**Automatic belt tensioner for a V6 accessory belt**

**Who needs it and why**
- Car engine builders: the belt must stay tight by itself as it stretches and wears.
- Garages: one mechanic must be able to change the belt with ordinary tools.
- Volume: 150,000 a year.

**Fits to the engine and belt**
- Flat engine face with one tapped hole for an M10 screw (ISO 4762), tightened to 50 Nm.
- A 10.2 mm locating hole, 6 mm deep, 21.5 mm from the screw, on a line that points left and 20° above horizontal, seen from the front.
- 6PK belt, 21.4 mm wide. Its smooth back runs under the pulley, 71 mm from the engine face to mid-belt, and may wander 1.5 mm each way.
- At nominal belt length, the pulley centre lies 65 to 85 mm from the screw, roughly in line with the locating hole.

**Performance**
- Belt load on the pulley: 300 to 400 N at nominal length, upward. Peaks of 500 N must not drive it to the end of its travel.
- Pulley movement: at least 40 mm from slack to belt change.
- Damping: pushing the pulley back takes 20 to 60% more than the steady force.
- Pulley square to the belt within 0.5°.
- Pulley diameter: at least 65 mm.

**Belt change**
- 17 mm spanner, 400 mm long, at most 200 N.
- A 5 mm pin then holds the tensioner back.

**Size and mass**
- Within 125 mm of the screw's axis in every position, and within 95 mm of the engine face.
- At most 1.2 kg.

**Duty and environment**
- 2,500 running hours, belt speed up to 40 m/s, engine speed up to 5,500 rpm.
- −40 to 120 °C, with water, salt and grit.

## Design

**One screw and a locating hole**

The engine offers one M10 screw and one hole. An idler in a slot would fit them, but it stays where the mechanic sets it, so tension falls as the belt stretches. A sliding strut follows the belt but needs a second anchorage. I choose a sprung arm that swings about the mounting screw. A peg in the hole stops its base from turning.

Arm length and pulley size go together. At 65 mm diameter and 40 m/s the pulley turns at 11,800 rpm, close to the limit of a sealed 6203 bearing. At 75 mm it turns at 10,200 rpm. An 85 mm arm with that pulley reaches 122.5 mm, almost the whole 125 mm. A 65 mm arm would put the pulley in front of the arm's round head. I take 76 mm: the reach is 113.5 mm, and the rim stays 38.5 mm from the screw's axis, just outside the 37.5 mm radius of the head.

The screw's preload must not clamp the arm. It goes through a hollow steel pivot into the base's boss and the engine, while the arm turns on two bushes outside. At 50 Nm the preload is about 50/(0.2 × 0.010) = 25 kN. The pivot's shoulder spreads this over some 230 mm² of aluminium, about 110 MPa. The screw seat is sunk to 48 mm, so the 10 mm head ends at 58 mm, behind the pulley's rear edge at 58.5 mm.

**27 Nm in a small cup**

I lay the arm out horizontal at its free stop and 19° above that at mid travel. There the upward belt load has a lever of 76 × cos 19° = 72 mm, and 370 N asks for 27 Nm. The spring must also leave travel for the 500 N peak. Near 30° of travel the lever is 66 mm, which makes that 33 Nm. I set 38° between stops and a rate of 0.62 Nm per degree. With 24° of preload that gives 15 Nm at the free stop, 27 Nm at mid travel and 38 Nm at the far stop.

Round wire is the obvious start. At the same stress it must be 7 mm thick and needs about 4.4 working coils, so the coil is about 50 mm tall. Flat wire, 5 mm radially by 8 mm axially, does the job with 3.5 coils in 42.3 mm and is 2 mm thinner radially. Its stress at the far stop is 38,000 Nmm / 33.3 mm³ = 1,140 MPa, which is high, so the spring steel is hardened after coiling to about 50 HRC.

The load opens the coil, so both ends can simply butt on abutments, with no hooks to bend. Opening through 38° adds about 0.8 mm to the coil's radius, and I leave 1 mm beside the shoe's lugs.

**Drag that follows the tension**

A friction washer alone would need about 1.4 kN of axial force to give 20% damping at a friction of 0.15, and its drag would not change with belt tension. The spring offers something better. Its end pushes with 26.7 Nm / 24.5 mm = 1.09 kN, and the top coil passes that push sideways, a quarter turn from the end. I put a PA6 shoe there, between the coil and the cup's bored wall. The arm drags it round, and its drag rises with spring torque: 1,090 N × 0.15 × 31 mm = 5.1 Nm.

The coil is also squeezed 5 mm axially. By my estimate that lifts the arm with 270 N against a PA6 washer under the fixed front plate. This takes up end play and adds about 1 Nm.

**Two castings and a steel pulley**

At 150,000 a year, base and arm are pressure die cast in A380, mostly with 3 mm walls. Machining is kept to the faces that matter. The base's boss, pivot seat and friction band are cut in one set-up from the mounting face. The arm's hub, washer ring and post share another, so the pulley's axis stays parallel to the pivot.

The base's floor is 5 mm thick, except for a 3 mm well under the wire's lower end. Before the unit is bolted on, the floor alone carries the shoe's push from the cup wall to the pivot. Stop lugs and locking eyes stand on the castings' partings, so they need no slides of their own.

A pulley drawn as one cup has its web at one edge, nearly 12 mm from mid-belt, unless a reverse draw brings the bearing seat back. I rivet two 1.5 mm DC01 halves back to back instead, which puts their webs at mid-belt. A drawn retainer on each side grips the bearing's outer ring. The belt load turns relative to that ring, so the fit must always be tight: the seat is 39.95 ±0.036 mm and every one is air gauged. The squeeze closes the raceway, hence a C4 bearing.

The cold-formed pivot and rivets are soft enough to flare and upset. The front plate is blanked. Bearing and bushes are bought.

**Closing it under preload**

The arm, with its bushes in, lies on its front while the shoe and spring are laid in. The base, with the pivot pressed in, comes down to 7.5 mm from home. There the spring's ends already lie on their abutments, but the 7 mm stops do not yet overlap. The base is wound 24° and pushed home. Friction washer and front plate follow, and the pivot's end is flared over the plate. The riveted pulley, shield washer, bolt and dust cap go on last.

**Against the brief**

- **Mounting:** the fit is met, with an 11 mm bore for the screw and a peg 10 mm across and 5 mm long. At 200 N the spanner can put 0.2 × (400 + 46.5) = 89 Nm on the base. If the peg alone took that, it would see 4.2 kN on 66 mm², 63 MPa of shear against about 90 at yield. Bending at its root is still to be worked out. Under the screw head the pressure is about 350 MPa, so settling is to be tested.
- **Belt fit:** met at nominal sizes. The face is 25 mm wide, 1.8 mm beyond the belt on each side, centred 71 mm from the engine. The belt's wander leaves only 0.3 mm of that, so the pulley's height is checked after assembly. The tolerances have yet to be added up; if they exceed 0.3 mm, the face must be wider.
- **Pulley and position:** met, with 75 mm diameter (at least 65) and a centre 76 mm from the screw (65 to 85). At mid travel it lies within about 1° of the hole's line.
- **Steady load:** not yet shown. I calculate 345 to 370 N allowing for give in the spring's seats, but the spring's own tolerance may use up the 30 N left below 400 N. Its torque at mid travel needs limits that prevent this.
- **500 N peak:** met by calculation. The arm takes it at about 29 to 32° of 38°. To be tested.
- **Movement:** met. The locked position at 35° is 46 mm from the free stop, or 43 mm once the 5 mm pin's play is taken up, against 40 mm.
- **Damping:** to be tested. Shoe and washer give 23% at a friction of 0.15 and 46% at 0.3, so the PA6 grade decides it.
- **Squareness:** not yet shown. At the limits of tolerance I expect about 0.13 mm of clearance, which over 38.5 mm of bushes is 0.2° of the 0.5°. The arm's twist under belt load, the bearing's tilt and the post's machining error must be added. Wear is to be tested.
- **Belt change:** force and pin are met by calculation. It takes about 150 N of the 200 N even with the spanner lying back across the pivot, and the 6.5 mm eyes accept the 5 mm pin. Safety is missed: the free stop isn't sized for an arm that flies back when the spanner slips, and the base's notches can yield while the unit is pinned but unbolted.
- **Size:** met, with 113.5 mm reach (125) and 83.5 mm height (95).
- **Mass:** met by estimate, 1.07 kg of 1.2 kg.
- **Running life:** to be tested. I estimate 3,000 hours for the bearing in its tightest seat. The coil's curvature raises the spring's stress at the far stop to an estimated 1,250 MPa, so the spring needs its own life test.
- **Engine speed:** to be tested. A V6 fires at 275 Hz at 5,500 rpm. I estimate the coil's resonance at 280 Hz if its ends slide and 420 Hz if friction holds them, so the margin may be only 2%. If the test confirms that, the coil's wire and turns must change to raise it.
- **Environment:** to be tested. Coatings, bearing seals, a drain and play round the plastic pieces are provided.
- **Volume:** the processes suit 150,000 a year, but cycle times and the number of tools are still to be worked out.

Two safety faults stay open. The free stop bears on only 19 mm², so the arm must be eased back and never let fly from the lock. But a spanner can slip, so before release the stop and its lug must be enlarged until they survive the arm flying back from the full 38° with no belt on, which has to be worked out and tested. They can grow only outward, as taller ones would collide while the base is being wound. A unit that is pinned but unbolted loads the base's floor to an estimated 100 to 150 MPa, against a yield of about 160, and the skin of two notches to as much as 220. As a mechanic may be holding that wound spring, before release the floor must be thickened and the notches eased, by an amount still to be worked out and then proved on pinned castings. This may take height from the spring. None of these changes is in the model yet: it still has the small stop and lug, the 5 mm floor and the uneased notches. The thick junction of floor and boss freezes last, so the first castings should be sectioned there.

design.py (build123d, millimetres) builds the pieces and their assembly, and ends with product, the parts list, where each made piece names the folder of its shop programs. Its other words: bodies: what moves as one, the first standing still; joins: how the copies of a body hold; joints: a tree, each at 0 in the pose drawn; stops: copies that meet at the end of a range; springs: their two ends; order: each copy with the way it comes from, and how far; show: about six seconds of the product at work; stands: false if it is held, hung or bolted down; mounted: what a wall, door or bench holds; set: formed after fitting; part_of: the larger machine; yearly: how many are made in a year; spec: the ratings, loads, sizes and flows of such a product; tolerances: datums, sizes and fits that matter, by piece.

FILE: design.py
"""Automatic belt tensioner. Heights count from the mounting face, angles anticlockwise from +x."""
from functools import cache
from math import cos, degrees, radians, sin, tan

from build123d import *


# Castings
DRAFT, CORE_DRAFT = 1.5, 3
WALL = 3
BLEND, ROOT = 1, 0.6  # radii of edges and of inside corners
STOCK = 0.5

# Pivot
BORE_D, BORE_CHAMFER = 11, 0.5  # clearance for the M10 mounting bolt
FOOT_D, JOURNAL_D, NECK_D = 17, 24.95, 23  # the journal is 25 f7 once plated
FOOT_GAP = 0.5  # the foot stops short of the engine, so that the shoulder clamps the base
SEAT_D, SEAT_Z = 19.5, 48  # sinks the head of an ISO 4762 M10 screw behind the pulley's rear edge
FLARE_D, FLARE_H = 26.5, 1.5
TIGHT = 0.08  # interference of foot and neck, whose knurls are not drawn

# Front plate, friction washer, bushes
PLATE_D, PLATE_T, PLATE_Z = 61, 2, 54
WASHER_D, WASHER_BORE, WASHER_T = 59.5, 38, 2
TABS, TAB_D, TAB_R, TAB_ANGLE = 8, 6, 29.2, 25
WASHER_ROOM, TAB_PLAY = 0.5, 0.2  # outward, for swelling and heat; beside each tab
WASHER_Z = PLATE_Z - WASHER_T
BUSH_BORE, BUSH_D, BUSH_L = 25, 28, 12  # ISO 3547 wrapped bush, sold 0.05 over its H7 seat and drawn as fitted

# Spring: right-hand coil of flat wire that the belt opens, butting at both ends
WIRE_W, WIRE_H, WIRE_EDGE = 5, 8, 0.5  # radial, axial, corner radius
COIL_R, COILS, PITCH, PRELOAD = 24.5, 3.5, 9.8, 24
SPRING_Z = 4.5  # underside of the lower end
SPRING_H = COILS * PITCH + WIRE_H
FREE_H = SPRING_H + 5  # squeezed by the difference, the coil presses the arm on the friction washer with 270 N
COIL_OUT, TOP_END = COIL_R + WIRE_W / 2, COILS * 360 % 360
SEAT_ANGLES, SEAT_W, ABUTMENT_W, ABUTMENT_H = (25, 125, 220, 315), 3, 8, WIRE_H - 0.5  # from each end of the wire
SQUEEZE = 0.1  # the coil is drawn so far into each seat
LEAN_ANGLE, LEAN_SPAN = 90, 40  # the end coils lean on a pad and on the shoe, a quarter turn from their ends

# Damping shoe
SHOE_ANGLE, SHOE_W, SHOE_H, SHOE_BACK = TOP_END - LEAN_ANGLE, 46, 12.8, 15  # its tips lie SHOE_BACK from the pivot
SHOE_PLAY, SHOE_WEAR, SHOE_POCKET = 0.2, 1, 1  # beside each end; room to move outward; depth of its pocket in the arm
SHOE_LUG_H, SHOE_LUG_REACH, COIL_ROOM = 10, 80, 1  # angle from the shoe's middle to a lug's far end; room for the coil to open
SHOE_RELIEF, SHOE_RELIEF_H = 1.2, 1.5  # keeps its foot off the second coil
LEAD_IN = 0.7  # chamfers on the shoe and in the cup's mouth

# Base
BASE_PARTING, CUP_TOP = 32, 47.5
CUP_R, LOWER_R, BAND_D, LEDGE_Z = 34, 33, 62, 35.5
FLOOR_Z, RELIEF, LAND_R, RING_R = 6, 1, 15, 28  # the floor carries the shoe's push from the wall to the pivot
WELL_Z, WELL_W, WELL_SPAN = 4, 7.5, 66  # the floor is sunk only under the wire's lower end
BOSS_R, BOSS_Z, BOSS_ROOT = 12.7, 13, 2.5
PEG_D, PEG_H, PEG_R, PEG_ANGLE, PEG_CORE = 10, 5, 21.5, 160, 3.5
DRAIN_W, DRAIN_R, DRAIN_Z, DRAIN_ANGLE = 4, 26, FLOOR_Z + 1, 270  # at the cup's lowest point on the engine
GATE_W, GATE_R = 18, 34.4  # flat on the parting where the metal enters
STOP_R, STOP_H, STOP_FROM, STOP_TO = 39.5, 7, 51, 78
EYE_R, EYE_D, EYE_HOLE, EYE_T = 41, 13, 6.5, 5  # for a locking pin of 5 or 6 mm
ARM_EYE, LOCK, TRAVEL = -45, 35, 38

# Arm
ARM_L, HEAD_R = 76, 37.5
ARM_PARTING, DECK_Z, WEB_Z = 40, 48, 56.5  # undersides of the skirt and the deck, top of the web
FLANK, BACK_R, BACK_ANGLE = 3, 100, 68  # lean of the straight flank; the arched back and where it leaves the head
NOSE_X, NOSE_R = -95, 12
RECESS_R, RING_Z = 33, 53.5
RIM_STEP, RIM_FROM, RIM_TO = 1, -109, 41
PAD = [(-21, 47), (-9, 38, 4.5), (-39, 11, 4), (-46, 25, 30), (-56.5, 34, 4), (-51, 46)]  # x, y, corner radius
PAD_Z, PAD_DRAFT, PAD_EDGE = 62, 10, 2
HEX_AF, HEX_R, HEX_ANGLE, HEX_TURN, HEX_H = 17, 46.5, 139, 26, 11  # for a 17 mm spanner
HEX_DRAFT, HEX_HOLE, HEX_HOLE_DEPTH, HEX_CORE = 0.6, 9.5, 7, 8
SKIRT_R, HUB_R, HUB_Z = 34.6, 17, BOSS_Z + 0.5
HUB_MIDDLE = (HUB_Z + WASHER_Z) / 2
LUG_H, LUG_FROM, FAR_LUG_SPAN = 8, 15, 24  # the lug of the free stop, and the one that takes the spanner's force
NUB_D, NUB_H = 3, 6
RIB_W, RIB_ANGLES = 2.5, (0, 60, 120)  # about the post
SHOULDER_D, POST_H, THREAD_END_Z = 23.5, 7.5, 54.5
POST_CHAMFER = 0.5

# Pulley, for the back of a 6PK belt; its heights count from the belt's middle
PULLEY_D, PULLEY_W, PULLEY_Z, SHEET = 75, 25, 71, 1.5
BEND_R, SEAM_R = 0.8, 0.3  # inside of the bends; the halves' outer corners are coined, which closes the seam
BEARING_BORE, BEARING_D, BEARING_W = 17, 40, 12  # 6203 with two lip seals
INNER_RING_D, RING_CHAMFER = 24.4, 0.3
BEARING_Z = PULLEY_Z - BEARING_W / 2
SEAT_DEPTH = BEARING_W / 2 - SHEET
POST_D = BEARING_BORE - 0.02
RETAINER_D = 68
SEAT_TIGHT, SEAT_BAND, LIP_D = 0.05, 0.036, 35  # the seat is sized in the die to plus or minus SEAT_BAND, and every one is air gauged
HALF_BORE = BEARING_D + 0.02  # centres each half on the outer ring
RIVETS, RIVET_R, RIVET_ANGLE = 3, 29, 35
RIVET_HEAD_D, RIVET_HEAD_H = 9.5, 1.8
RIVET_D, RIVET_HOLE = 5, 5.2  # DIN 101
RIVET_GRIP = 4 * SHEET
THREAD_D, THREAD_PITCH, BOLT_L = 10, 1.5, 23  # M10
BOLT_HEAD_D, BOLT_HEAD_H, COLLAR_D, COLLAR_H = 22, 3, 15, 3
THREAD_TOP = -COLLAR_H - 1.5 * THREAD_PITCH
SOCKET_AF, SOCKET_DEPTH = 6.1, 5  # for a 6 mm hexagon key and 35 Nm
CAP_D, CAP_FLAT_D, CAP_BEVEL, CAP_TOP = 52, 46, 1.8, 12.1
CAP_WALL, BARB, CAP_HEM = 1.4, 0.8, 5.6
BEADS, BEAD_SPAN = 3, 14
PRY_W, PRY_H, PRY_ANGLE = 6, 1.5, 150  # notch for a screwdriver
SHIELD_D, SHIELD_BORE, SHIELD_T, SHIELD_RISE = 49.8, 15.3, 1, 2.3

UPWARD, DOWNWARD = (Align.CENTER, Align.CENTER, Align.MIN), (Align.CENTER, Align.CENTER, Align.MAX)


def polar(radius, angle, z=0):
    return Vector(radius * cos(radians(angle)), radius * sin(radians(angle)), z)


def lean(height, angle=DRAFT):
    return height * tan(radians(angle))


def rounded(*corners):
    """A polygon through (x, y) or (x, y, corner radius)."""
    with BuildSketch() as shape:
        Polygon(*[c[:2] for c in corners], align=None)
        for x, y, radius in (c for c in corners if any(c[2:])):
            fillet(shape.vertices().sort_by_distance((x, y, 0))[0], radius)
    return shape.sketch


def ring(*corners, span=360):
    """A section of (r, z) or (r, z, corner radius), revolved about z."""
    with BuildPart() as body:
        with BuildSketch(Plane.XZ):
            add(rounded(*corners))
        revolve(axis=Axis.Z, revolution_arc=span)
    return body.part


def drafted(outline, z0, z1, angle, blend=0):
    """An outline at z0 that narrows toward z1, where its edge is rounded."""
    pull = Vector(0, 0, z1 - z0).normalized()
    with BuildPart() as body:
        with BuildSketch(Plane.XY.offset(z0)):
            add(outline)
        extrude(amount=z1 - z0)
        draft(body.faces().filter_by(Plane.XY, reverse=True), Plane((0, 0, z0), z_dir=pull), angle)
        if blend:
            fillet(body.faces().sort_by(Axis((0, 0, 0), pull))[-1].edges(), blend)
    return body.part


def softened(face, radius):
    """The face with its convex corners rounded."""
    return Face(face.outer_wire().offset_2d(-radius).offset_2d(radius))


def sector(r0, r1, start, end, corner=0):
    with BuildSketch() as shape:
        with BuildLine():
            outer = CenterArc((0, 0), r1, start, end - start)
            inner = CenterArc((0, 0), r0, start, end - start)
            Line(inner @ 0, outer @ 0)
            Line(inner @ 1, outer @ 1)
        make_face()
        if corner:
            fillet(shape.vertices(), corner)
    return shape.sketch


def bar(r0, r1, y0, y1, angle):
    """A strip along the radius at that angle, rounded at its end r1."""
    return rounded((r0, y0), (r1, y0, 1.3), (r1, y1, 1.3), (r0, y1)).rotate(Axis.Z, angle)


def eye(root_r, angle):
    """A locking eye with flared sides."""
    flare = 15
    with BuildSketch() as shape:
        tip = Vector(EYE_R, 0) + polar(EYE_D / 2, 90 - flare)
        root = tip.Y + lean(tip.X - root_r, flare)
        with BuildLine():
            ThreePointArc((tip.X, -tip.Y), (EYE_R + EYE_D / 2, 0), tip)
            Polyline(tip, (root_r, root), (root_r, -root), (tip.X, -tip.Y))
        make_face()
    return shape.sketch.rotate(Axis.Z, angle)


def cored(d, z0, z1, angle=CORE_DRAFT, blend=0):
    """A core pin that is d across at its tip z0."""
    return ring((0, z0), (d / 2, z0, blend), (d / 2 + lean(abs(z1 - z0), angle), z1), (0, z1))


def level(body, z):
    """The flat faces at that height."""
    return body.faces().filter_by_position(Axis.Z, z - 0.01, z + 0.01).filter_by(Plane.XY)


def seat_rise(angle):
    """How far the wire has climbed where it meets the seat at that angle from its end."""
    return PITCH * (angle - degrees(SEAT_W / 2 / COIL_R)) / 360 + SQUEEZE


def drain():
    """A notch through the corner of the cup's floor."""
    return drafted(bar(CUP_R, DRAIN_R, -DRAIN_W / 2, DRAIN_W / 2, DRAIN_ANGLE), -STOCK, DRAIN_Z, CORE_DRAFT, ROOT)


@cache
def base_casting():
    """The spring cup, with stock on the mounting face, the boss, the pivot seat and the friction band."""
    band_r, room_r = BAND_D / 2 - STOCK, LOWER_R - WALL
    seat_r, rib_r = FOOT_D / 2 - STOCK - 0.3, HUB_R + 2
    first_seat, *seats = (drafted(bar(room_r + 1, rib_r, -SEAT_W / 2, SEAT_W / 2, angle), WELL_Z, SPRING_Z + seat_rise(angle), CORE_DRAFT)
                          for angle in SEAT_ANGLES)
    with BuildPart() as base:
        add(ring((seat_r, BOSS_Z / 2), (seat_r + lean(BOSS_Z / 2 + STOCK, CORE_DRAFT), -STOCK), (LAND_R, -STOCK),
                 (LAND_R + RELIEF, RELIEF), (RING_R - RELIEF, RELIEF), (RING_R, -STOCK),
                 (LOWER_R - lean(BASE_PARTING + STOCK), -STOCK), (LOWER_R, BASE_PARTING - WALL, BLEND), (CUP_R, BASE_PARTING),
                 (CUP_R - lean(CUP_TOP - BASE_PARTING), CUP_TOP, 0.5), (BAND_D / 2 + LEAD_IN, CUP_TOP), (band_r, CUP_TOP - 2),
                 (band_r - lean(CUP_TOP - LEDGE_Z, 2), LEDGE_Z + STOCK), (room_r, LEDGE_Z + STOCK),
                 (room_r - lean(LEDGE_Z - FLOOR_Z, 2), FLOOR_Z), (BOSS_R + lean(BOSS_Z - FLOOR_Z, CORE_DRAFT), FLOOR_Z, BOSS_ROOT),
                 (BOSS_R, BOSS_Z + STOCK), (seat_r + lean(BOSS_Z / 2 + STOCK, CORE_DRAFT), BOSS_Z + STOCK)))
        # Peg that keeps the base from turning on the engine
        with Locations(polar(PEG_R, PEG_ANGLE)):
            add(ring((0, -PEG_H), (PEG_D / 2 - lean(PEG_H, 2), -PEG_H, BLEND), (PEG_D / 2, RELIEF), (0, RELIEF)))
            add(cored(PEG_CORE, -PEG_H / 2, FLOOR_Z, 4, BLEND), mode=Mode.SUBTRACT)
        # Spring seats, the abutment for the wire's end, and the pad that the first coil leans on
        add(seats)
        toe = lean(BLEND)
        add(drafted(bar(room_r, rib_r, toe - ABUTMENT_W, toe, 0), FLOOR_Z, SPRING_Z + ABUTMENT_H, DRAFT, 0.5))
        lean_z = SPRING_Z + PITCH * LEAN_ANGLE / 360
        lean_r = COIL_OUT - lean(lean_z + WIRE_EDGE - FLOOR_Z)
        add(drafted(sector(lean_r, room_r + 1, LEAN_ANGLE - LEAN_SPAN / 2, LEAN_ANGLE + LEAN_SPAN / 2, BLEND), FLOOR_Z, lean_z + WIRE_H - 1, DRAFT))
        fillet(level(base, FLOOR_Z)[0].outer_wire().edges(), ROOT)
        # The well for the wire's lower end continues the abutment's face, and holds the first seat
        well = sector(COIL_R - WELL_W / 2, COIL_R + WELL_W / 2, 0, WELL_SPAN, BLEND)
        add(drafted(well, FLOOR_Z + BLEND, WELL_Z, DRAFT), mode=Mode.SUBTRACT)
        add(first_seat)
        fillet(level(base, WELL_Z).edges(), ROOT)
        add(drain(), mode=Mode.SUBTRACT)
        # Stop, locking eye and gate flat stand on the parting
        add(drafted(sector(CUP_R - 2, STOP_R, STOP_FROM, STOP_TO, BLEND), BASE_PARTING, BASE_PARTING + STOP_H, DRAFT, 0.5))
        add(drafted(eye(BAND_D / 2 + 0.5, ARM_EYE - LOCK), BASE_PARTING, BASE_PARTING + STOP_H, CORE_DRAFT, 0.5))
        add(drafted(bar(CUP_R - 3, GATE_R, -GATE_W / 2, GATE_W / 2, 180), BASE_PARTING, BASE_PARTING + WALL, DRAFT))
        with Locations(polar(EYE_R, ARM_EYE - LOCK)):
            add(cored(EYE_HOLE, BASE_PARTING, BASE_PARTING + STOP_H, 4), mode=Mode.SUBTRACT)
    return base.part


def make_base():
    with BuildPart() as base:
        add(base_casting())
        Cylinder(LAND_R + RELIEF, 1, align=DOWNWARD, mode=Mode.SUBTRACT)
        add(ring((RING_R - RELIEF, -1), (CUP_R, -1), (CUP_R, 0), (RING_R - RELIEF, 0)), mode=Mode.SUBTRACT)
        Cylinder(FOOT_D / 2, BOSS_Z, align=UPWARD, mode=Mode.SUBTRACT)
        with Locations((0, 0, BOSS_Z)):
            Cylinder(BOSS_R + 1, 1, align=UPWARD, mode=Mode.SUBTRACT)
        with Locations((0, 0, LEDGE_Z)):
            Cylinder(BAND_D / 2, CUP_TOP, align=UPWARD, mode=Mode.SUBTRACT)
    return base.part


def arm_outline():
    """Round head, straight flank, rounded nose and arched back."""
    back_centre = polar(HEAD_R - BACK_R, BACK_ANGLE)
    flank = polar(HEAD_R, -90 - FLANK)
    back_end = Vector(NOSE_X, back_centre.Y + (BACK_R**2 - (NOSE_X - back_centre.X) ** 2) ** 0.5)
    with BuildSketch() as outline:
        with BuildLine():
            ThreePointArc(flank, (HEAD_R, 0), polar(HEAD_R, BACK_ANGLE))
            ThreePointArc(polar(HEAD_R, BACK_ANGLE), back_centre + Vector(0, BACK_R), back_end)
            Polyline(back_end, (NOSE_X, flank.Y + lean(flank.X - NOSE_X, FLANK)), flank)
        make_face()
        fillet(outline.vertices().group_by(Axis.X)[0], NOSE_R)
    return outline.sketch


def washer_outline(room=0, play=0):
    with BuildSketch() as outline:
        Circle(WASHER_D / 2 + room)
        with PolarLocations(TAB_R + room - play, TABS):
            Circle(TAB_D / 2 + play)
        fillet(outline.vertices().filter_by(lambda v: abs(Vector(v).length - WASHER_D / 2 - room) < 0.01), 0.8 - play)
    return outline.sketch

@cache
def arm_casting():
    """The arm, with stock in the hub, on the ring round the washer, and on the post."""
    post, hexagon = Vector(-ARM_L, 0), polar(HEX_R, HEX_ANGLE)
    hex_top, post_top = PAD_Z + HEX_H, BEARING_Z + POST_H
    with BuildSketch() as pockets:
        offset(arm_outline(), -WALL)
        Circle(SKIRT_R + WALL, mode=Mode.SUBTRACT)
        with Locations(post):
            Circle(THREAD_D / 2 + WALL + 1.5, mode=Mode.SUBTRACT)
        with Locations(*[Location(post, angle) for angle in RIB_ANGLES]):
            Rectangle(2 * ARM_L, RIB_W, mode=Mode.SUBTRACT)
    with BuildSketch() as pad_pocket:
        offset(rounded(*[corner[:2] for corner in PAD]), -WALL - 1)
        add(Face(arm_outline().wire().offset_2d(-WALL - 1)), mode=Mode.INTERSECT)
        Circle(SKIRT_R + WALL + 1, mode=Mode.SUBTRACT)
    with BuildSketch() as shoe_pocket:
        add(sector(COIL_OUT - 0.7, BAND_D / 2 + SHOE_WEAR, SHOE_ANGLE - SHOE_LUG_REACH, SHOE_ANGLE + SHOE_LUG_REACH))
        Rectangle(2 * HEAD_R, SHOE_W + 2 * SHOE_PLAY, rotation=SHOE_ANGLE, mode=Mode.INTERSECT)
    with BuildSketch() as hex_outline:
        RegularPolygon(HEX_AF / 2, 6, major_radius=False, rotation=HEX_TURN)
        fillet(hex_outline.vertices(), BLEND)
    with BuildPart() as arm:
        # Web with its raised pad, trimmed to the outline
        with Locations((0, 0, ARM_PARTING)):
            Box(3 * ARM_L, 2 * ARM_L, WEB_Z - ARM_PARTING, align=UPWARD)
        add(drafted(rounded(*PAD), WEB_Z, PAD_Z, PAD_DRAFT, PAD_EDGE))
        fillet(level(arm, WEB_Z)[0].inner_wires()[0].edges(), 1.5)
        add(drafted(arm_outline(), ARM_PARTING, hex_top, DRAFT), mode=Mode.INTERSECT)
        # Recess for the front plate, with a lower rim on the side away from the pulley
        add(drafted(sector(RECESS_R - 3, HEAD_R + 3, RIM_FROM, RIM_TO), WEB_Z, WEB_Z - RIM_STEP, 15), mode=Mode.SUBTRACT)
        sides = [edge for face in arm.faces() if face.bounding_box().min.Z < ARM_PARTING + 0.01 for edge in face.edges()]
        fillet([e for e in sides if e.bounding_box().min.Z > WEB_Z - RIM_STEP - 0.01 and e.length > 2 * RIM_STEP], 0.9)
        add(ring((0, RING_Z + STOCK), (RECESS_R + 0.1, RING_Z + STOCK), (RECESS_R + 0.6, WEB_Z - 0.5, 1), (RECESS_R + 1.6, WEB_Z + 0.1),
                 (RECESS_R + 2, PAD_Z), (0, PAD_Z)), mode=Mode.SUBTRACT)
        # Spanner hexagon with chamfered corners
        with Locations(hexagon):
            add(drafted(hex_outline.sketch, PAD_Z - PAD_EDGE, hex_top, HEX_DRAFT))
            fillet(arm.edges(Select.NEW), ROOT)
            add(ring((HEX_AF / 2 - 0.4, hex_top), (HEX_AF, hex_top - lean(HEX_AF / 2, 30)), (HEX_AF, hex_top)), mode=Mode.SUBTRACT)
            add(cored(HEX_HOLE - 0.7, hex_top - HEX_HOLE_DEPTH, hex_top), mode=Mode.SUBTRACT)
            add(cored(HEX_CORE, PAD_Z - 0.5, hex_top, blend=BLEND), mode=Mode.SUBTRACT)
        # Underside: ribbed pockets, and the spring room round the hub
        for pocket in pockets.faces():
            add(drafted(softened(pocket, 2.2), ARM_PARTING, WEB_Z - WALL - 0.5, CORE_DRAFT, BLEND), mode=Mode.SUBTRACT)
        add(drafted(softened(pad_pocket.face(), 2), DECK_Z, PAD_Z - WALL - 0.5, CORE_DRAFT, BLEND), mode=Mode.SUBTRACT)
        add(ring((0, ARM_PARTING), (SKIRT_R, ARM_PARTING), (SKIRT_R - lean(DECK_Z - ARM_PARTING, 3.5), DECK_Z), (0, DECK_Z)), mode=Mode.SUBTRACT)
        add(ring((0, HUB_Z), (HUB_R, HUB_Z, 0.5), (HUB_R + lean(DECK_Z - HUB_Z, 2), DECK_Z), (0, DECK_Z)))
        for end in (HUB_Z, WASHER_Z):
            add(cored(BUSH_D - 2, HUB_MIDDLE, end, 2.2), mode=Mode.SUBTRACT)
        add(drafted(washer_outline(WASHER_ROOM, TAB_PLAY).rotate(Axis.Z, TAB_ANGLE), RING_Z + STOCK, WASHER_Z, CORE_DRAFT, 0.5), mode=Mode.SUBTRACT)
        # Spring seats, the abutment for the wire's end, and the lugs and pocket that hold the shoe
        spring_top = SPRING_Z + SPRING_H
        for angle in SEAT_ANGLES:
            add(drafted(bar(HUB_R - 1, COIL_R + 0.8, -SEAT_W / 2, SEAT_W / 2, TOP_END - angle), DECK_Z, spring_top - seat_rise(angle), CORE_DRAFT))
        toe = lean(DECK_Z - spring_top + WIRE_H / 4)
        add(drafted(bar(HUB_R - 2, COIL_OUT + 2, -toe, ABUTMENT_W - toe, TOP_END), DECK_Z, spring_top - ABUTMENT_H, DRAFT, 0.5))
        ridge = sector(COIL_OUT + COIL_ROOM, BAND_D / 2 - 0.4, SHOE_ANGLE - SHOE_LUG_REACH, SHOE_ANGLE + SHOE_LUG_REACH, BLEND)
        add(drafted(ridge, DECK_Z, DECK_Z - SHOE_LUG_H, DRAFT, 0.5))
        fillet(level(arm, DECK_Z).edges(), ROOT)
        add(drafted(shoe_pocket.sketch, DECK_Z + SHOE_POCKET, DECK_Z - SHOE_LUG_H, -DRAFT), mode=Mode.SUBTRACT)
        # Stop lugs under the skirt, the nub on its outside and the locking eye
        gain = degrees(lean(ARM_PARTING - BASE_PARTING) / SKIRT_R)
        far = STOP_TO + TRAVEL - gain
        add(drafted(sector(SKIRT_R, HEAD_R, LUG_FROM, STOP_FROM + gain), ARM_PARTING, ARM_PARTING - LUG_H, DRAFT))
        add(drafted(sector(SKIRT_R, SKIRT_R + WALL, far, far + FAR_LUG_SPAN), ARM_PARTING, ARM_PARTING - LUG_H, DRAFT))
        with Locations(polar(HEAD_R - 0.7, LUG_FROM, ARM_PARTING)):
            add(ring((0, 0), (NUB_D / 2, 0), (NUB_D / 2 - lean(NUB_H, CORE_DRAFT), NUB_H, BLEND), (0, NUB_H)))
        add(drafted(eye(SKIRT_R + 0.2, ARM_EYE), ARM_PARTING, ARM_PARTING + EYE_T, CORE_DRAFT, 0.5))
        with Locations(polar(EYE_R, ARM_EYE)):
            add(cored(EYE_HOLE, ARM_PARTING, ARM_PARTING + EYE_T, 4), mode=Mode.SUBTRACT)
        # Pulley post, cored from both ends
        with Locations(post):
            shoulder_r, post_r = SHOULDER_D / 2, BEARING_BORE / 2 + 0.3
            add(ring((0, WEB_Z - 1), (shoulder_r + 3, WEB_Z - 1), (shoulder_r + 3, WEB_Z),
                     (shoulder_r + lean(BEARING_Z - WEB_Z, 2), WEB_Z, 1.5), (shoulder_r, BEARING_Z + STOCK),
                     (post_r + lean(POST_H, 2), BEARING_Z + STOCK), (post_r, post_top), (0, post_top)))
            add(cored(THREAD_D + 2, THREAD_END_Z, ARM_PARTING, blend=ROOT), mode=Mode.SUBTRACT)
            add(cored(THREAD_D - 3.4, THREAD_END_Z + 2, post_top, 2.2, BLEND), mode=Mode.SUBTRACT)
    return arm.part


def make_arm():
    with BuildPart() as arm:
        add(arm_casting())
        Cylinder(BUSH_D / 2, WEB_Z, align=UPWARD, mode=Mode.SUBTRACT)
        with Locations((0, 0, RING_Z)):
            Cylinder(RECESS_R, 1, align=UPWARD, mode=Mode.SUBTRACT)
        with Locations((-ARM_L, 0, BEARING_Z)):
            add(ring((POST_D / 2, 0), (SHOULDER_D, 0), (SHOULDER_D, POST_H), (POST_D / 2 - POST_CHAMFER, POST_H),
                     (POST_D / 2, POST_H - POST_CHAMFER)), mode=Mode.SUBTRACT)
        with Locations((-ARM_L, 0, BEARING_Z + POST_H)):
            CounterSinkHole(THREAD_D / 2, THREAD_D / 2 + 0.5, counter_sink_angle=90)
    return arm.part


def make_pivot():
    """Hollow pivot with knurled foot and neck; its end is flared over the front plate."""
    top = PLATE_Z + PLATE_T
    foot_r, neck_r = (FOOT_D + TIGHT) / 2, (NECK_D + TIGHT) / 2
    with BuildPart() as pivot:
        add(ring((BORE_D / 2, FOOT_GAP), (foot_r - 0.4, FOOT_GAP), (foot_r, FOOT_GAP + 1), (foot_r, BOSS_Z), (JOURNAL_D / 2, BOSS_Z, 0.4),
                 (JOURNAL_D / 2, PLATE_Z, 0.3), (neck_r, PLATE_Z), (neck_r, top), (FLARE_D / 2, top),
                 (FLARE_D / 2, top + FLARE_H, 1), (SEAT_D / 2 + 1.2, top + FLARE_H, 1.2), (SEAT_D / 2, top - 1, 3),
                 (SEAT_D / 2, SEAT_Z, 0.5), (BORE_D / 2 + BORE_CHAMFER, SEAT_Z), (BORE_D / 2, SEAT_Z - BORE_CHAMFER)))
    return pivot.part


def make_bush():
    """Steel-backed PTFE bush, pressed into each end of the hub."""
    with BuildPart() as bush:
        add(ring((BUSH_BORE / 2, 0), (BUSH_D / 2, 0), (BUSH_D / 2, BUSH_L), (BUSH_BORE / 2, BUSH_L)))
        chamfer(bush.edges().filter_by(GeomType.CIRCLE), 0.4)
    return bush.part


def make_spring():
    # Drawn as fitted: wound up by PRELOAD and squeezed to SPRING_H
    with BuildPart() as spring:
        with BuildLine():
            coil = Helix(PITCH, COILS * PITCH, COIL_R, center=(0, 0, WIRE_H / 2))
        with BuildSketch(Plane(coil @ 0, x_dir=(1, 0, 0), z_dir=(0, 1, 0))):
            RectangleRounded(WIRE_W, WIRE_H, WIRE_EDGE)
        sweep(is_frenet=True)
    return spring.part


def make_shoe():
    """Damping shoe between the top coil and the cup's friction band."""
    band_r = BAND_D / 2
    with BuildPart() as shoe:
        with BuildSketch(Plane.YZ.offset(SHOE_BACK)):
            Rectangle(SHOE_W, SHOE_H, align=(Align.CENTER, Align.MIN))
        extrude(amount=band_r, taper=0.6)
        add(ring((COIL_OUT + SHOE_RELIEF, 0), (band_r - LEAD_IN, 0), (band_r, 1), (band_r, SHOE_H), (COIL_OUT, SHOE_H),
                 (COIL_OUT, SHOE_RELIEF_H)), mode=Mode.INTERSECT)
    return shoe.part


def make_friction_washer():
    with BuildPart() as washer:
        with BuildSketch():
            add(washer_outline())
            Circle(WASHER_BORE / 2, mode=Mode.SUBTRACT)
        extrude(amount=WASHER_T)
        fillet(level(washer, 0)[0].outer_wire().edges(), 0.5)
    return washer.part


def make_front_plate():
    with BuildPart() as plate:
        with BuildSketch():
            Circle(PLATE_D / 2)
            Circle(NECK_D / 2, mode=Mode.SUBTRACT)
        extrude(amount=PLATE_T)
    return plate.part


def half_faces():
    """Under and upper face of a pulley half, from the middle outward."""
    hole_r, rim_r = HALF_BORE / 2, PULLEY_D / 2
    return ([(hole_r, 0), (rim_r, 0, SEAM_R), (rim_r, PULLEY_W / 2)],
            [(hole_r, SHEET), (rim_r - SHEET, SHEET, BEND_R), (rim_r - SHEET, PULLEY_W / 2)])


def retainer_faces():
    """Under and upper face of a retainer: lip over the outer ring, bearing seat, flange."""
    seat_r, depth = (BEARING_D - SEAT_TIGHT) / 2, SEAT_DEPTH
    return ([(LIP_D / 2, depth), (seat_r, depth, 0.5), (seat_r, 0, BEND_R + SHEET), (RETAINER_D / 2, 0)],
            [(LIP_D / 2, depth + SHEET), (seat_r + SHEET, depth + SHEET, 0.5 + SHEET), (seat_r + SHEET, SHEET, BEND_R), (RETAINER_D / 2, SHEET)])


def shield_faces():
    """Under and upper face of the shield washer: flat on the inner ring, dished clear of the pulley."""
    slope, radius = 35, 2
    foot_r, mitre = INNER_RING_D / 2 - 0.3, lean(SHIELD_T, slope / 2)
    brim_r = foot_r + lean(SHIELD_RISE, 90 - slope)
    return ([(SHIELD_BORE / 2, 0), (foot_r, 0, radius + SHIELD_T), (brim_r, SHIELD_RISE, radius), (SHIELD_D / 2, SHIELD_RISE)],
            [(SHIELD_BORE / 2, SHIELD_T), (foot_r - mitre, SHIELD_T, radius), (brim_r - mitre, SHIELD_RISE + SHIELD_T, radius + SHIELD_T),
             (SHIELD_D / 2, SHIELD_RISE + SHIELD_T)])


def pressing(under, upper):
    with BuildPart() as piece:
        add(ring(*under, *upper[::-1]))
        with PolarLocations(RIVET_R, RIVETS):
            Hole(RIVET_HOLE / 2)
    return piece.part


def make_pulley_half():
    return pressing(*half_faces())


def make_retainer():
    return pressing(*retainer_faces())


def make_rivet():
    grip, head_r = RIVET_GRIP / 2, RIVET_HEAD_D / 2
    with BuildPart() as rivet:
        add(ring((0, 0), (RIVET_D / 2, 0), (RIVET_D / 2, grip), (head_r, grip), (head_r, grip + RIVET_HEAD_H, 0.4), (0, grip + RIVET_HEAD_H)))
        mirror(about=Plane.XY)
    return rivet.part


def make_pulley_bolt():
    shank_r = THREAD_D / 2
    with BuildPart() as bolt:
        add(ring((0, -BOLT_L), (shank_r, -BOLT_L), (shank_r, -COLLAR_H), (COLLAR_D / 2, 1 - COLLAR_H), (COLLAR_D / 2, 0),
                 (BOLT_HEAD_D / 2, 0), (BOLT_HEAD_D / 2, BOLT_HEAD_H, 1.5), (0, BOLT_HEAD_H)))
        with BuildSketch(Plane.XY.offset(BOLT_HEAD_H)):
            RegularPolygon(SOCKET_AF / 2, 6, major_radius=False)
        extrude(amount=-SOCKET_DEPTH, mode=Mode.SUBTRACT)
    return bolt.part


def make_shield():
    under, upper = shield_faces()
    with BuildPart() as shield:
        add(ring(*under, *upper[::-1]))
    return shield.part


def pry_notch():
    return drafted(bar(CAP_D / 2 - 3, CAP_D / 2 + 3, -PRY_W / 2, PRY_W / 2, PRY_ANGLE), CAP_HEM, CAP_HEM + PRY_H, 5)


def make_dust_cap():
    """Its beads snap under the shield washer's brim, pads between them rest on it, and its skirt clears the turning rivets."""
    outer_r, flat_r, snap_r = CAP_D / 2, CAP_FLAT_D / 2, SHIELD_D / 2 + 0.1
    brim_z, under = BEARING_W / 2 + SHIELD_RISE, CAP_TOP - CAP_WALL
    bevel_z, rest_z = CAP_TOP - CAP_BEVEL, brim_z + SHIELD_T
    with BuildPart() as cap:
        add(ring((0, CAP_TOP), (flat_r, CAP_TOP), (outer_r - lean(bevel_z - CAP_HEM, 0.5), bevel_z), (outer_r, CAP_HEM),
                 (snap_r + 0.1, CAP_HEM), (snap_r, bevel_z - 0.6, 0.5), (flat_r - 0.3, under, BLEND), (0, under)))
        with PolarLocations(0, BEADS):
            # Each bead has a long lead-in, and holds with a 45 degree face that also strips off the core
            bead_r, crest_z = SHIELD_D / 2 - BARB, brim_z - BARB
            add(ring((snap_r + 0.2, CAP_HEM), (snap_r + 0.2, brim_z + 0.3), (bead_r, crest_z), (bead_r, crest_z - 0.2), span=BEAD_SPAN))
        with PolarLocations(0, BEADS, 180 / BEADS):
            add(ring((flat_r + 0.5, rest_z), (snap_r + 0.3, rest_z), (snap_r + 0.3, bevel_z), (flat_r + 0.4, under), span=BEAD_SPAN))
        add(pry_notch(), mode=Mode.SUBTRACT)
    return cap.part


def make_inner_ring():
    # The bought bearing is drawn as two plain rings, without balls and seals
    with BuildPart() as race:
        add(ring((BEARING_BORE / 2, 0), (INNER_RING_D / 2, 0), (INNER_RING_D / 2, BEARING_W), (BEARING_BORE / 2, BEARING_W)))
    return race.part


def make_outer_ring():
    with BuildPart() as race:
        add(ring((INNER_RING_D / 2 + 0.25, 0), (BEARING_D / 2, 0), (BEARING_D / 2, BEARING_W), (INNER_RING_D / 2 + 0.25, BEARING_W)))
        chamfer(race.edges().filter_by(GeomType.CIRCLE).group_by(SortBy.RADIUS)[-1], RING_CHAMFER)
    return race.part


def on_pivot(z, angle=0):
    return Location((0, 0, PEG_H + z), angle)


def on_post(z, angle=0):
    return Location((-ARM_L, 0, PEG_H + z), angle)


if __name__ == "__main__":
    bush, half, retainer, rivet = make_bush(), make_pulley_half(), make_retainer(), make_rivet()
    front = on_post(PULLEY_Z, RIVET_ANGLE)
    rear = front * Rot(180, 0, 0)
    assembly = Compound(children=[
        on_pivot(0) * make_base(),  # Base-1
        on_pivot(0) * make_pivot(),  # Pivot-1
        on_pivot(SPRING_Z) * make_spring(),  # Spring-1
        on_pivot(LEDGE_Z, SHOE_ANGLE) * make_shoe(),  # Damping shoe-1
        *[on_pivot(z) * bush for z in (HUB_Z, WASHER_Z - BUSH_L)],  # Bush
        on_pivot(0) * make_arm(),  # Arm-1
        on_pivot(WASHER_Z, TAB_ANGLE) * make_friction_washer(),  # Friction washer-1
        on_pivot(PLATE_Z) * make_front_plate(),  # Front plate-1
        on_post(BEARING_Z) * make_inner_ring(),  # Bearing inner ring-1
        on_post(BEARING_Z) * make_outer_ring(),  # Bearing outer ring-1
        *[side * half for side in (rear, front)],  # Pulley half
        *[side * Pos(0, 0, SHEET) * retainer for side in (rear, front)],  # Retainer
        *[front * place * rivet for place in PolarLocations(RIVET_R, RIVETS)],  # Rivet
        on_post(BEARING_Z + BEARING_W) * make_shield(),  # Shield washer-1
        on_post(BEARING_Z + BEARING_W + SHIELD_T) * make_pulley_bolt(),  # Pulley bolt-1
        on_post(PULLEY_Z) * make_dust_cap(),  # Dust cap-1
    ])

UP, DOWN = [0, 0, 1], [0, 0, -1]
BEARING = {"bought": "ball bearing 6203-2RS C4, high-temperature grease", "material": "steel"}
rivets = [f"Rivet-{k + 1}" for k in range(RIVETS)]
product = {
    "name": "Belt tensioner",
    "yearly": 150000,
    "part_of": "accessory belt drive of a car engine",
    "stands": False,
    "mounted": ["Base-1"],
    "pieces": {
        "Base": {"folder": "base", "material": "aluminium A380", "finish": "aluminium"},
        "Arm": {"folder": "arm", "material": "aluminium A380", "finish": "aluminium",
                "threads": [{"male": False, "d": THREAD_D, "pitch": THREAD_PITCH, "from": [-ARM_L, 0, BEARING_Z + POST_H], "to": [-ARM_L, 0, THREAD_END_Z]}]},
        "Pivot": {"folder": "pivot", "material": "cold-heading steel C10C", "finish": "nickel", "set": True},
        "Spring": {"folder": "spring", "material": "spring steel", "finish": "black paint"},
        "Damping shoe": {"folder": "shoe", "material": "PA6", "finish": "#b5b09a plastic"},
        "Friction washer": {"folder": "friction_washer", "material": "PA6", "finish": "#b5b09a plastic"},
        "Front plate": {"folder": "front_plate", "material": "mild steel S235", "finish": "#4a4f54 zinc flake"},
        "Pulley half": {"folder": "pulley_half", "material": "steel DC01", "finish": "#333434 paint"},
        "Retainer": {"folder": "retainer", "material": "steel DC01", "finish": "#333434 paint"},
        "Rivet": {"folder": "rivet", "material": "cold-heading steel C10C", "finish": "blackened steel", "set": True},
        "Pulley bolt": {"folder": "pulley_bolt", "material": "bolt steel 23MnB4", "finish": "zinc steel",
                        "threads": [{"male": True, "d": THREAD_D, "pitch": THREAD_PITCH, "from": [0, 0, THREAD_TOP], "to": [0, 0, -BOLT_L]}]},
        "Shield washer": {"folder": "shield", "material": "steel DC01", "finish": "zinc steel"},
        "Dust cap": {"folder": "dust_cap", "material": "PA6", "finish": "#3c3d3e plastic"},
        "Bush": {"bought": "wrapped plain bush ISO 3547, 25 x 28 x 12, steel backed, bronze and PTFE lined", "material": "steel",
                 "finish": "zinc steel", "grams": 11},
        "Bearing inner ring": BEARING,
        "Bearing outer ring": BEARING,
    },
    "bodies": {
        "frame": ["Base-1", "Pivot-1", "Front plate-1"],
        "arm": ["Arm-1", "Bush-1", "Bush-2", "Damping shoe-1", "Friction washer-1", "Bearing inner ring-1", "Shield washer-1",
                "Pulley bolt-1", "Dust cap-1"],
        "pulley": ["Bearing outer ring-1", "Pulley half-1", "Pulley half-2", "Retainer-1", "Retainer-2", *rivets],
    },
    "joins": [
        ["Pivot-1", "Base-1", "press"],
        ["Pivot-1", "Front plate-1", "stake"],
        ["Bush-1", "Arm-1", "press"],
        ["Bush-2", "Arm-1", "press"],
        ["Pulley bolt-1", "Arm-1", "glue"],  # thread locker
        ["Bearing outer ring-1", "Retainer-1", "press"],
        ["Bearing outer ring-1", "Retainer-2", "press"],
        *[[name, side, "stake"] for name in rivets for side in ("Retainer-1", "Retainer-2")],
        ["Dust cap-1", "Shield washer-1", "snap"],
    ],

    "joints": [
        {"name": "swing", "type": "hinge", "on": "frame", "moves": "arm", "at": [0, 0, PEG_H + ARM_PARTING], "axis": DOWN, "range": [0, TRAVEL]},
        {"name": "spin", "type": "hinge", "on": "arm", "moves": "pulley", "at": [-ARM_L, 0, PEG_H + PULLEY_Z], "axis": UP},
    ],
    "stops": [{"joint": "swing", "at": end, "between": ["Arm-1", "Base-1"]} for end in (0, TRAVEL)],
    "springs": [{"copy": "Spring-1", "from": ["frame", polar(COIL_R, 0, PEG_H + SPRING_Z + WIRE_H / 2)],
                 "to": ["arm", polar(COIL_R, TOP_END, PEG_H + SPRING_Z + SPRING_H - WIRE_H / 2)]}],
    "order": [
        {"put": ["Arm-1"]},
        {"put": ["Bush-2"], "from": UP, "travel": 25},
        # The arm now lies on its front, so that shoe and spring are laid in by sight
        {"put": ["Bush-1"], "from": DOWN, "travel": 20},
        {"put": ["Damping shoe-1"], "from": DOWN, "travel": 40},
        {"put": ["Spring-1"], "from": DOWN, "travel": 40},
        {"group": "base", "steps": [{"put": ["Base-1"]}, {"put": ["Pivot-1"], "from": UP, "travel": 50}]},
        # 7.5 mm from home both ends of the wire already lie on their abutments; there the base is turned by the preload, past the stop
        {"put": ["@base"], "from": DOWN, "travel": 60},
        {"put": ["Friction washer-1"], "from": UP, "travel": 25},
        {"put": ["Front plate-1"], "from": UP, "travel": 25},
        {"group": "pulley", "steps": [
            {"put": ["Retainer-2"]},
            {"put": ["Bearing inner ring-1", "Bearing outer ring-1"], "from": DOWN, "travel": 20},
            {"put": rivets, "from": UP, "travel": 25},  # they line up the holes of the pieces that follow
            {"put": ["Pulley half-2"], "from": DOWN, "travel": 25},
            {"put": ["Pulley half-1"], "from": DOWN, "travel": 20},
            {"put": ["Retainer-1"], "from": DOWN, "travel": 20}]},
        {"put": ["@pulley"], "from": UP, "travel": 25},
        {"put": ["Shield washer-1"], "from": UP, "travel": 15},
        {"put": ["Pulley bolt-1"], "from": UP, "travel": 35},
        {"put": ["Dust cap-1"], "from": UP, "travel": 15},
    ],
    "show": [
        {"move": {"swing": LOCK}, "seconds": 1.3},
        {"move": {"swing": 18}, "seconds": 0.8},
        {"move": {"spin": 540, "swing": 23}, "seconds": 1, "steady": True},
        {"move": {"spin": 1080, "swing": 14}, "seconds": 1, "steady": True},
        {"move": {"spin": 1620, "swing": 18}, "seconds": 1, "steady": True},
        {"move": {"swing": 0}, "seconds": 0.9},
    ],
    "tolerances": {"Retainer": {"features": [{"at": [(BEARING_D - SEAT_TIGHT) / 2, 0, SEAT_DEPTH - 1], "size": [-SEAT_BAND, SEAT_BAND]}]}},
    "spec": {
        "loads": [{"on": "Pulley half-2", "newtons": 550, "way": [0, 1, 0], "at": [-ARM_L, -PULLEY_D / 2, PEG_H + PULLEY_Z + 3]},
                  {"joint": "swing", "newton_metres": 80}],
    },
}
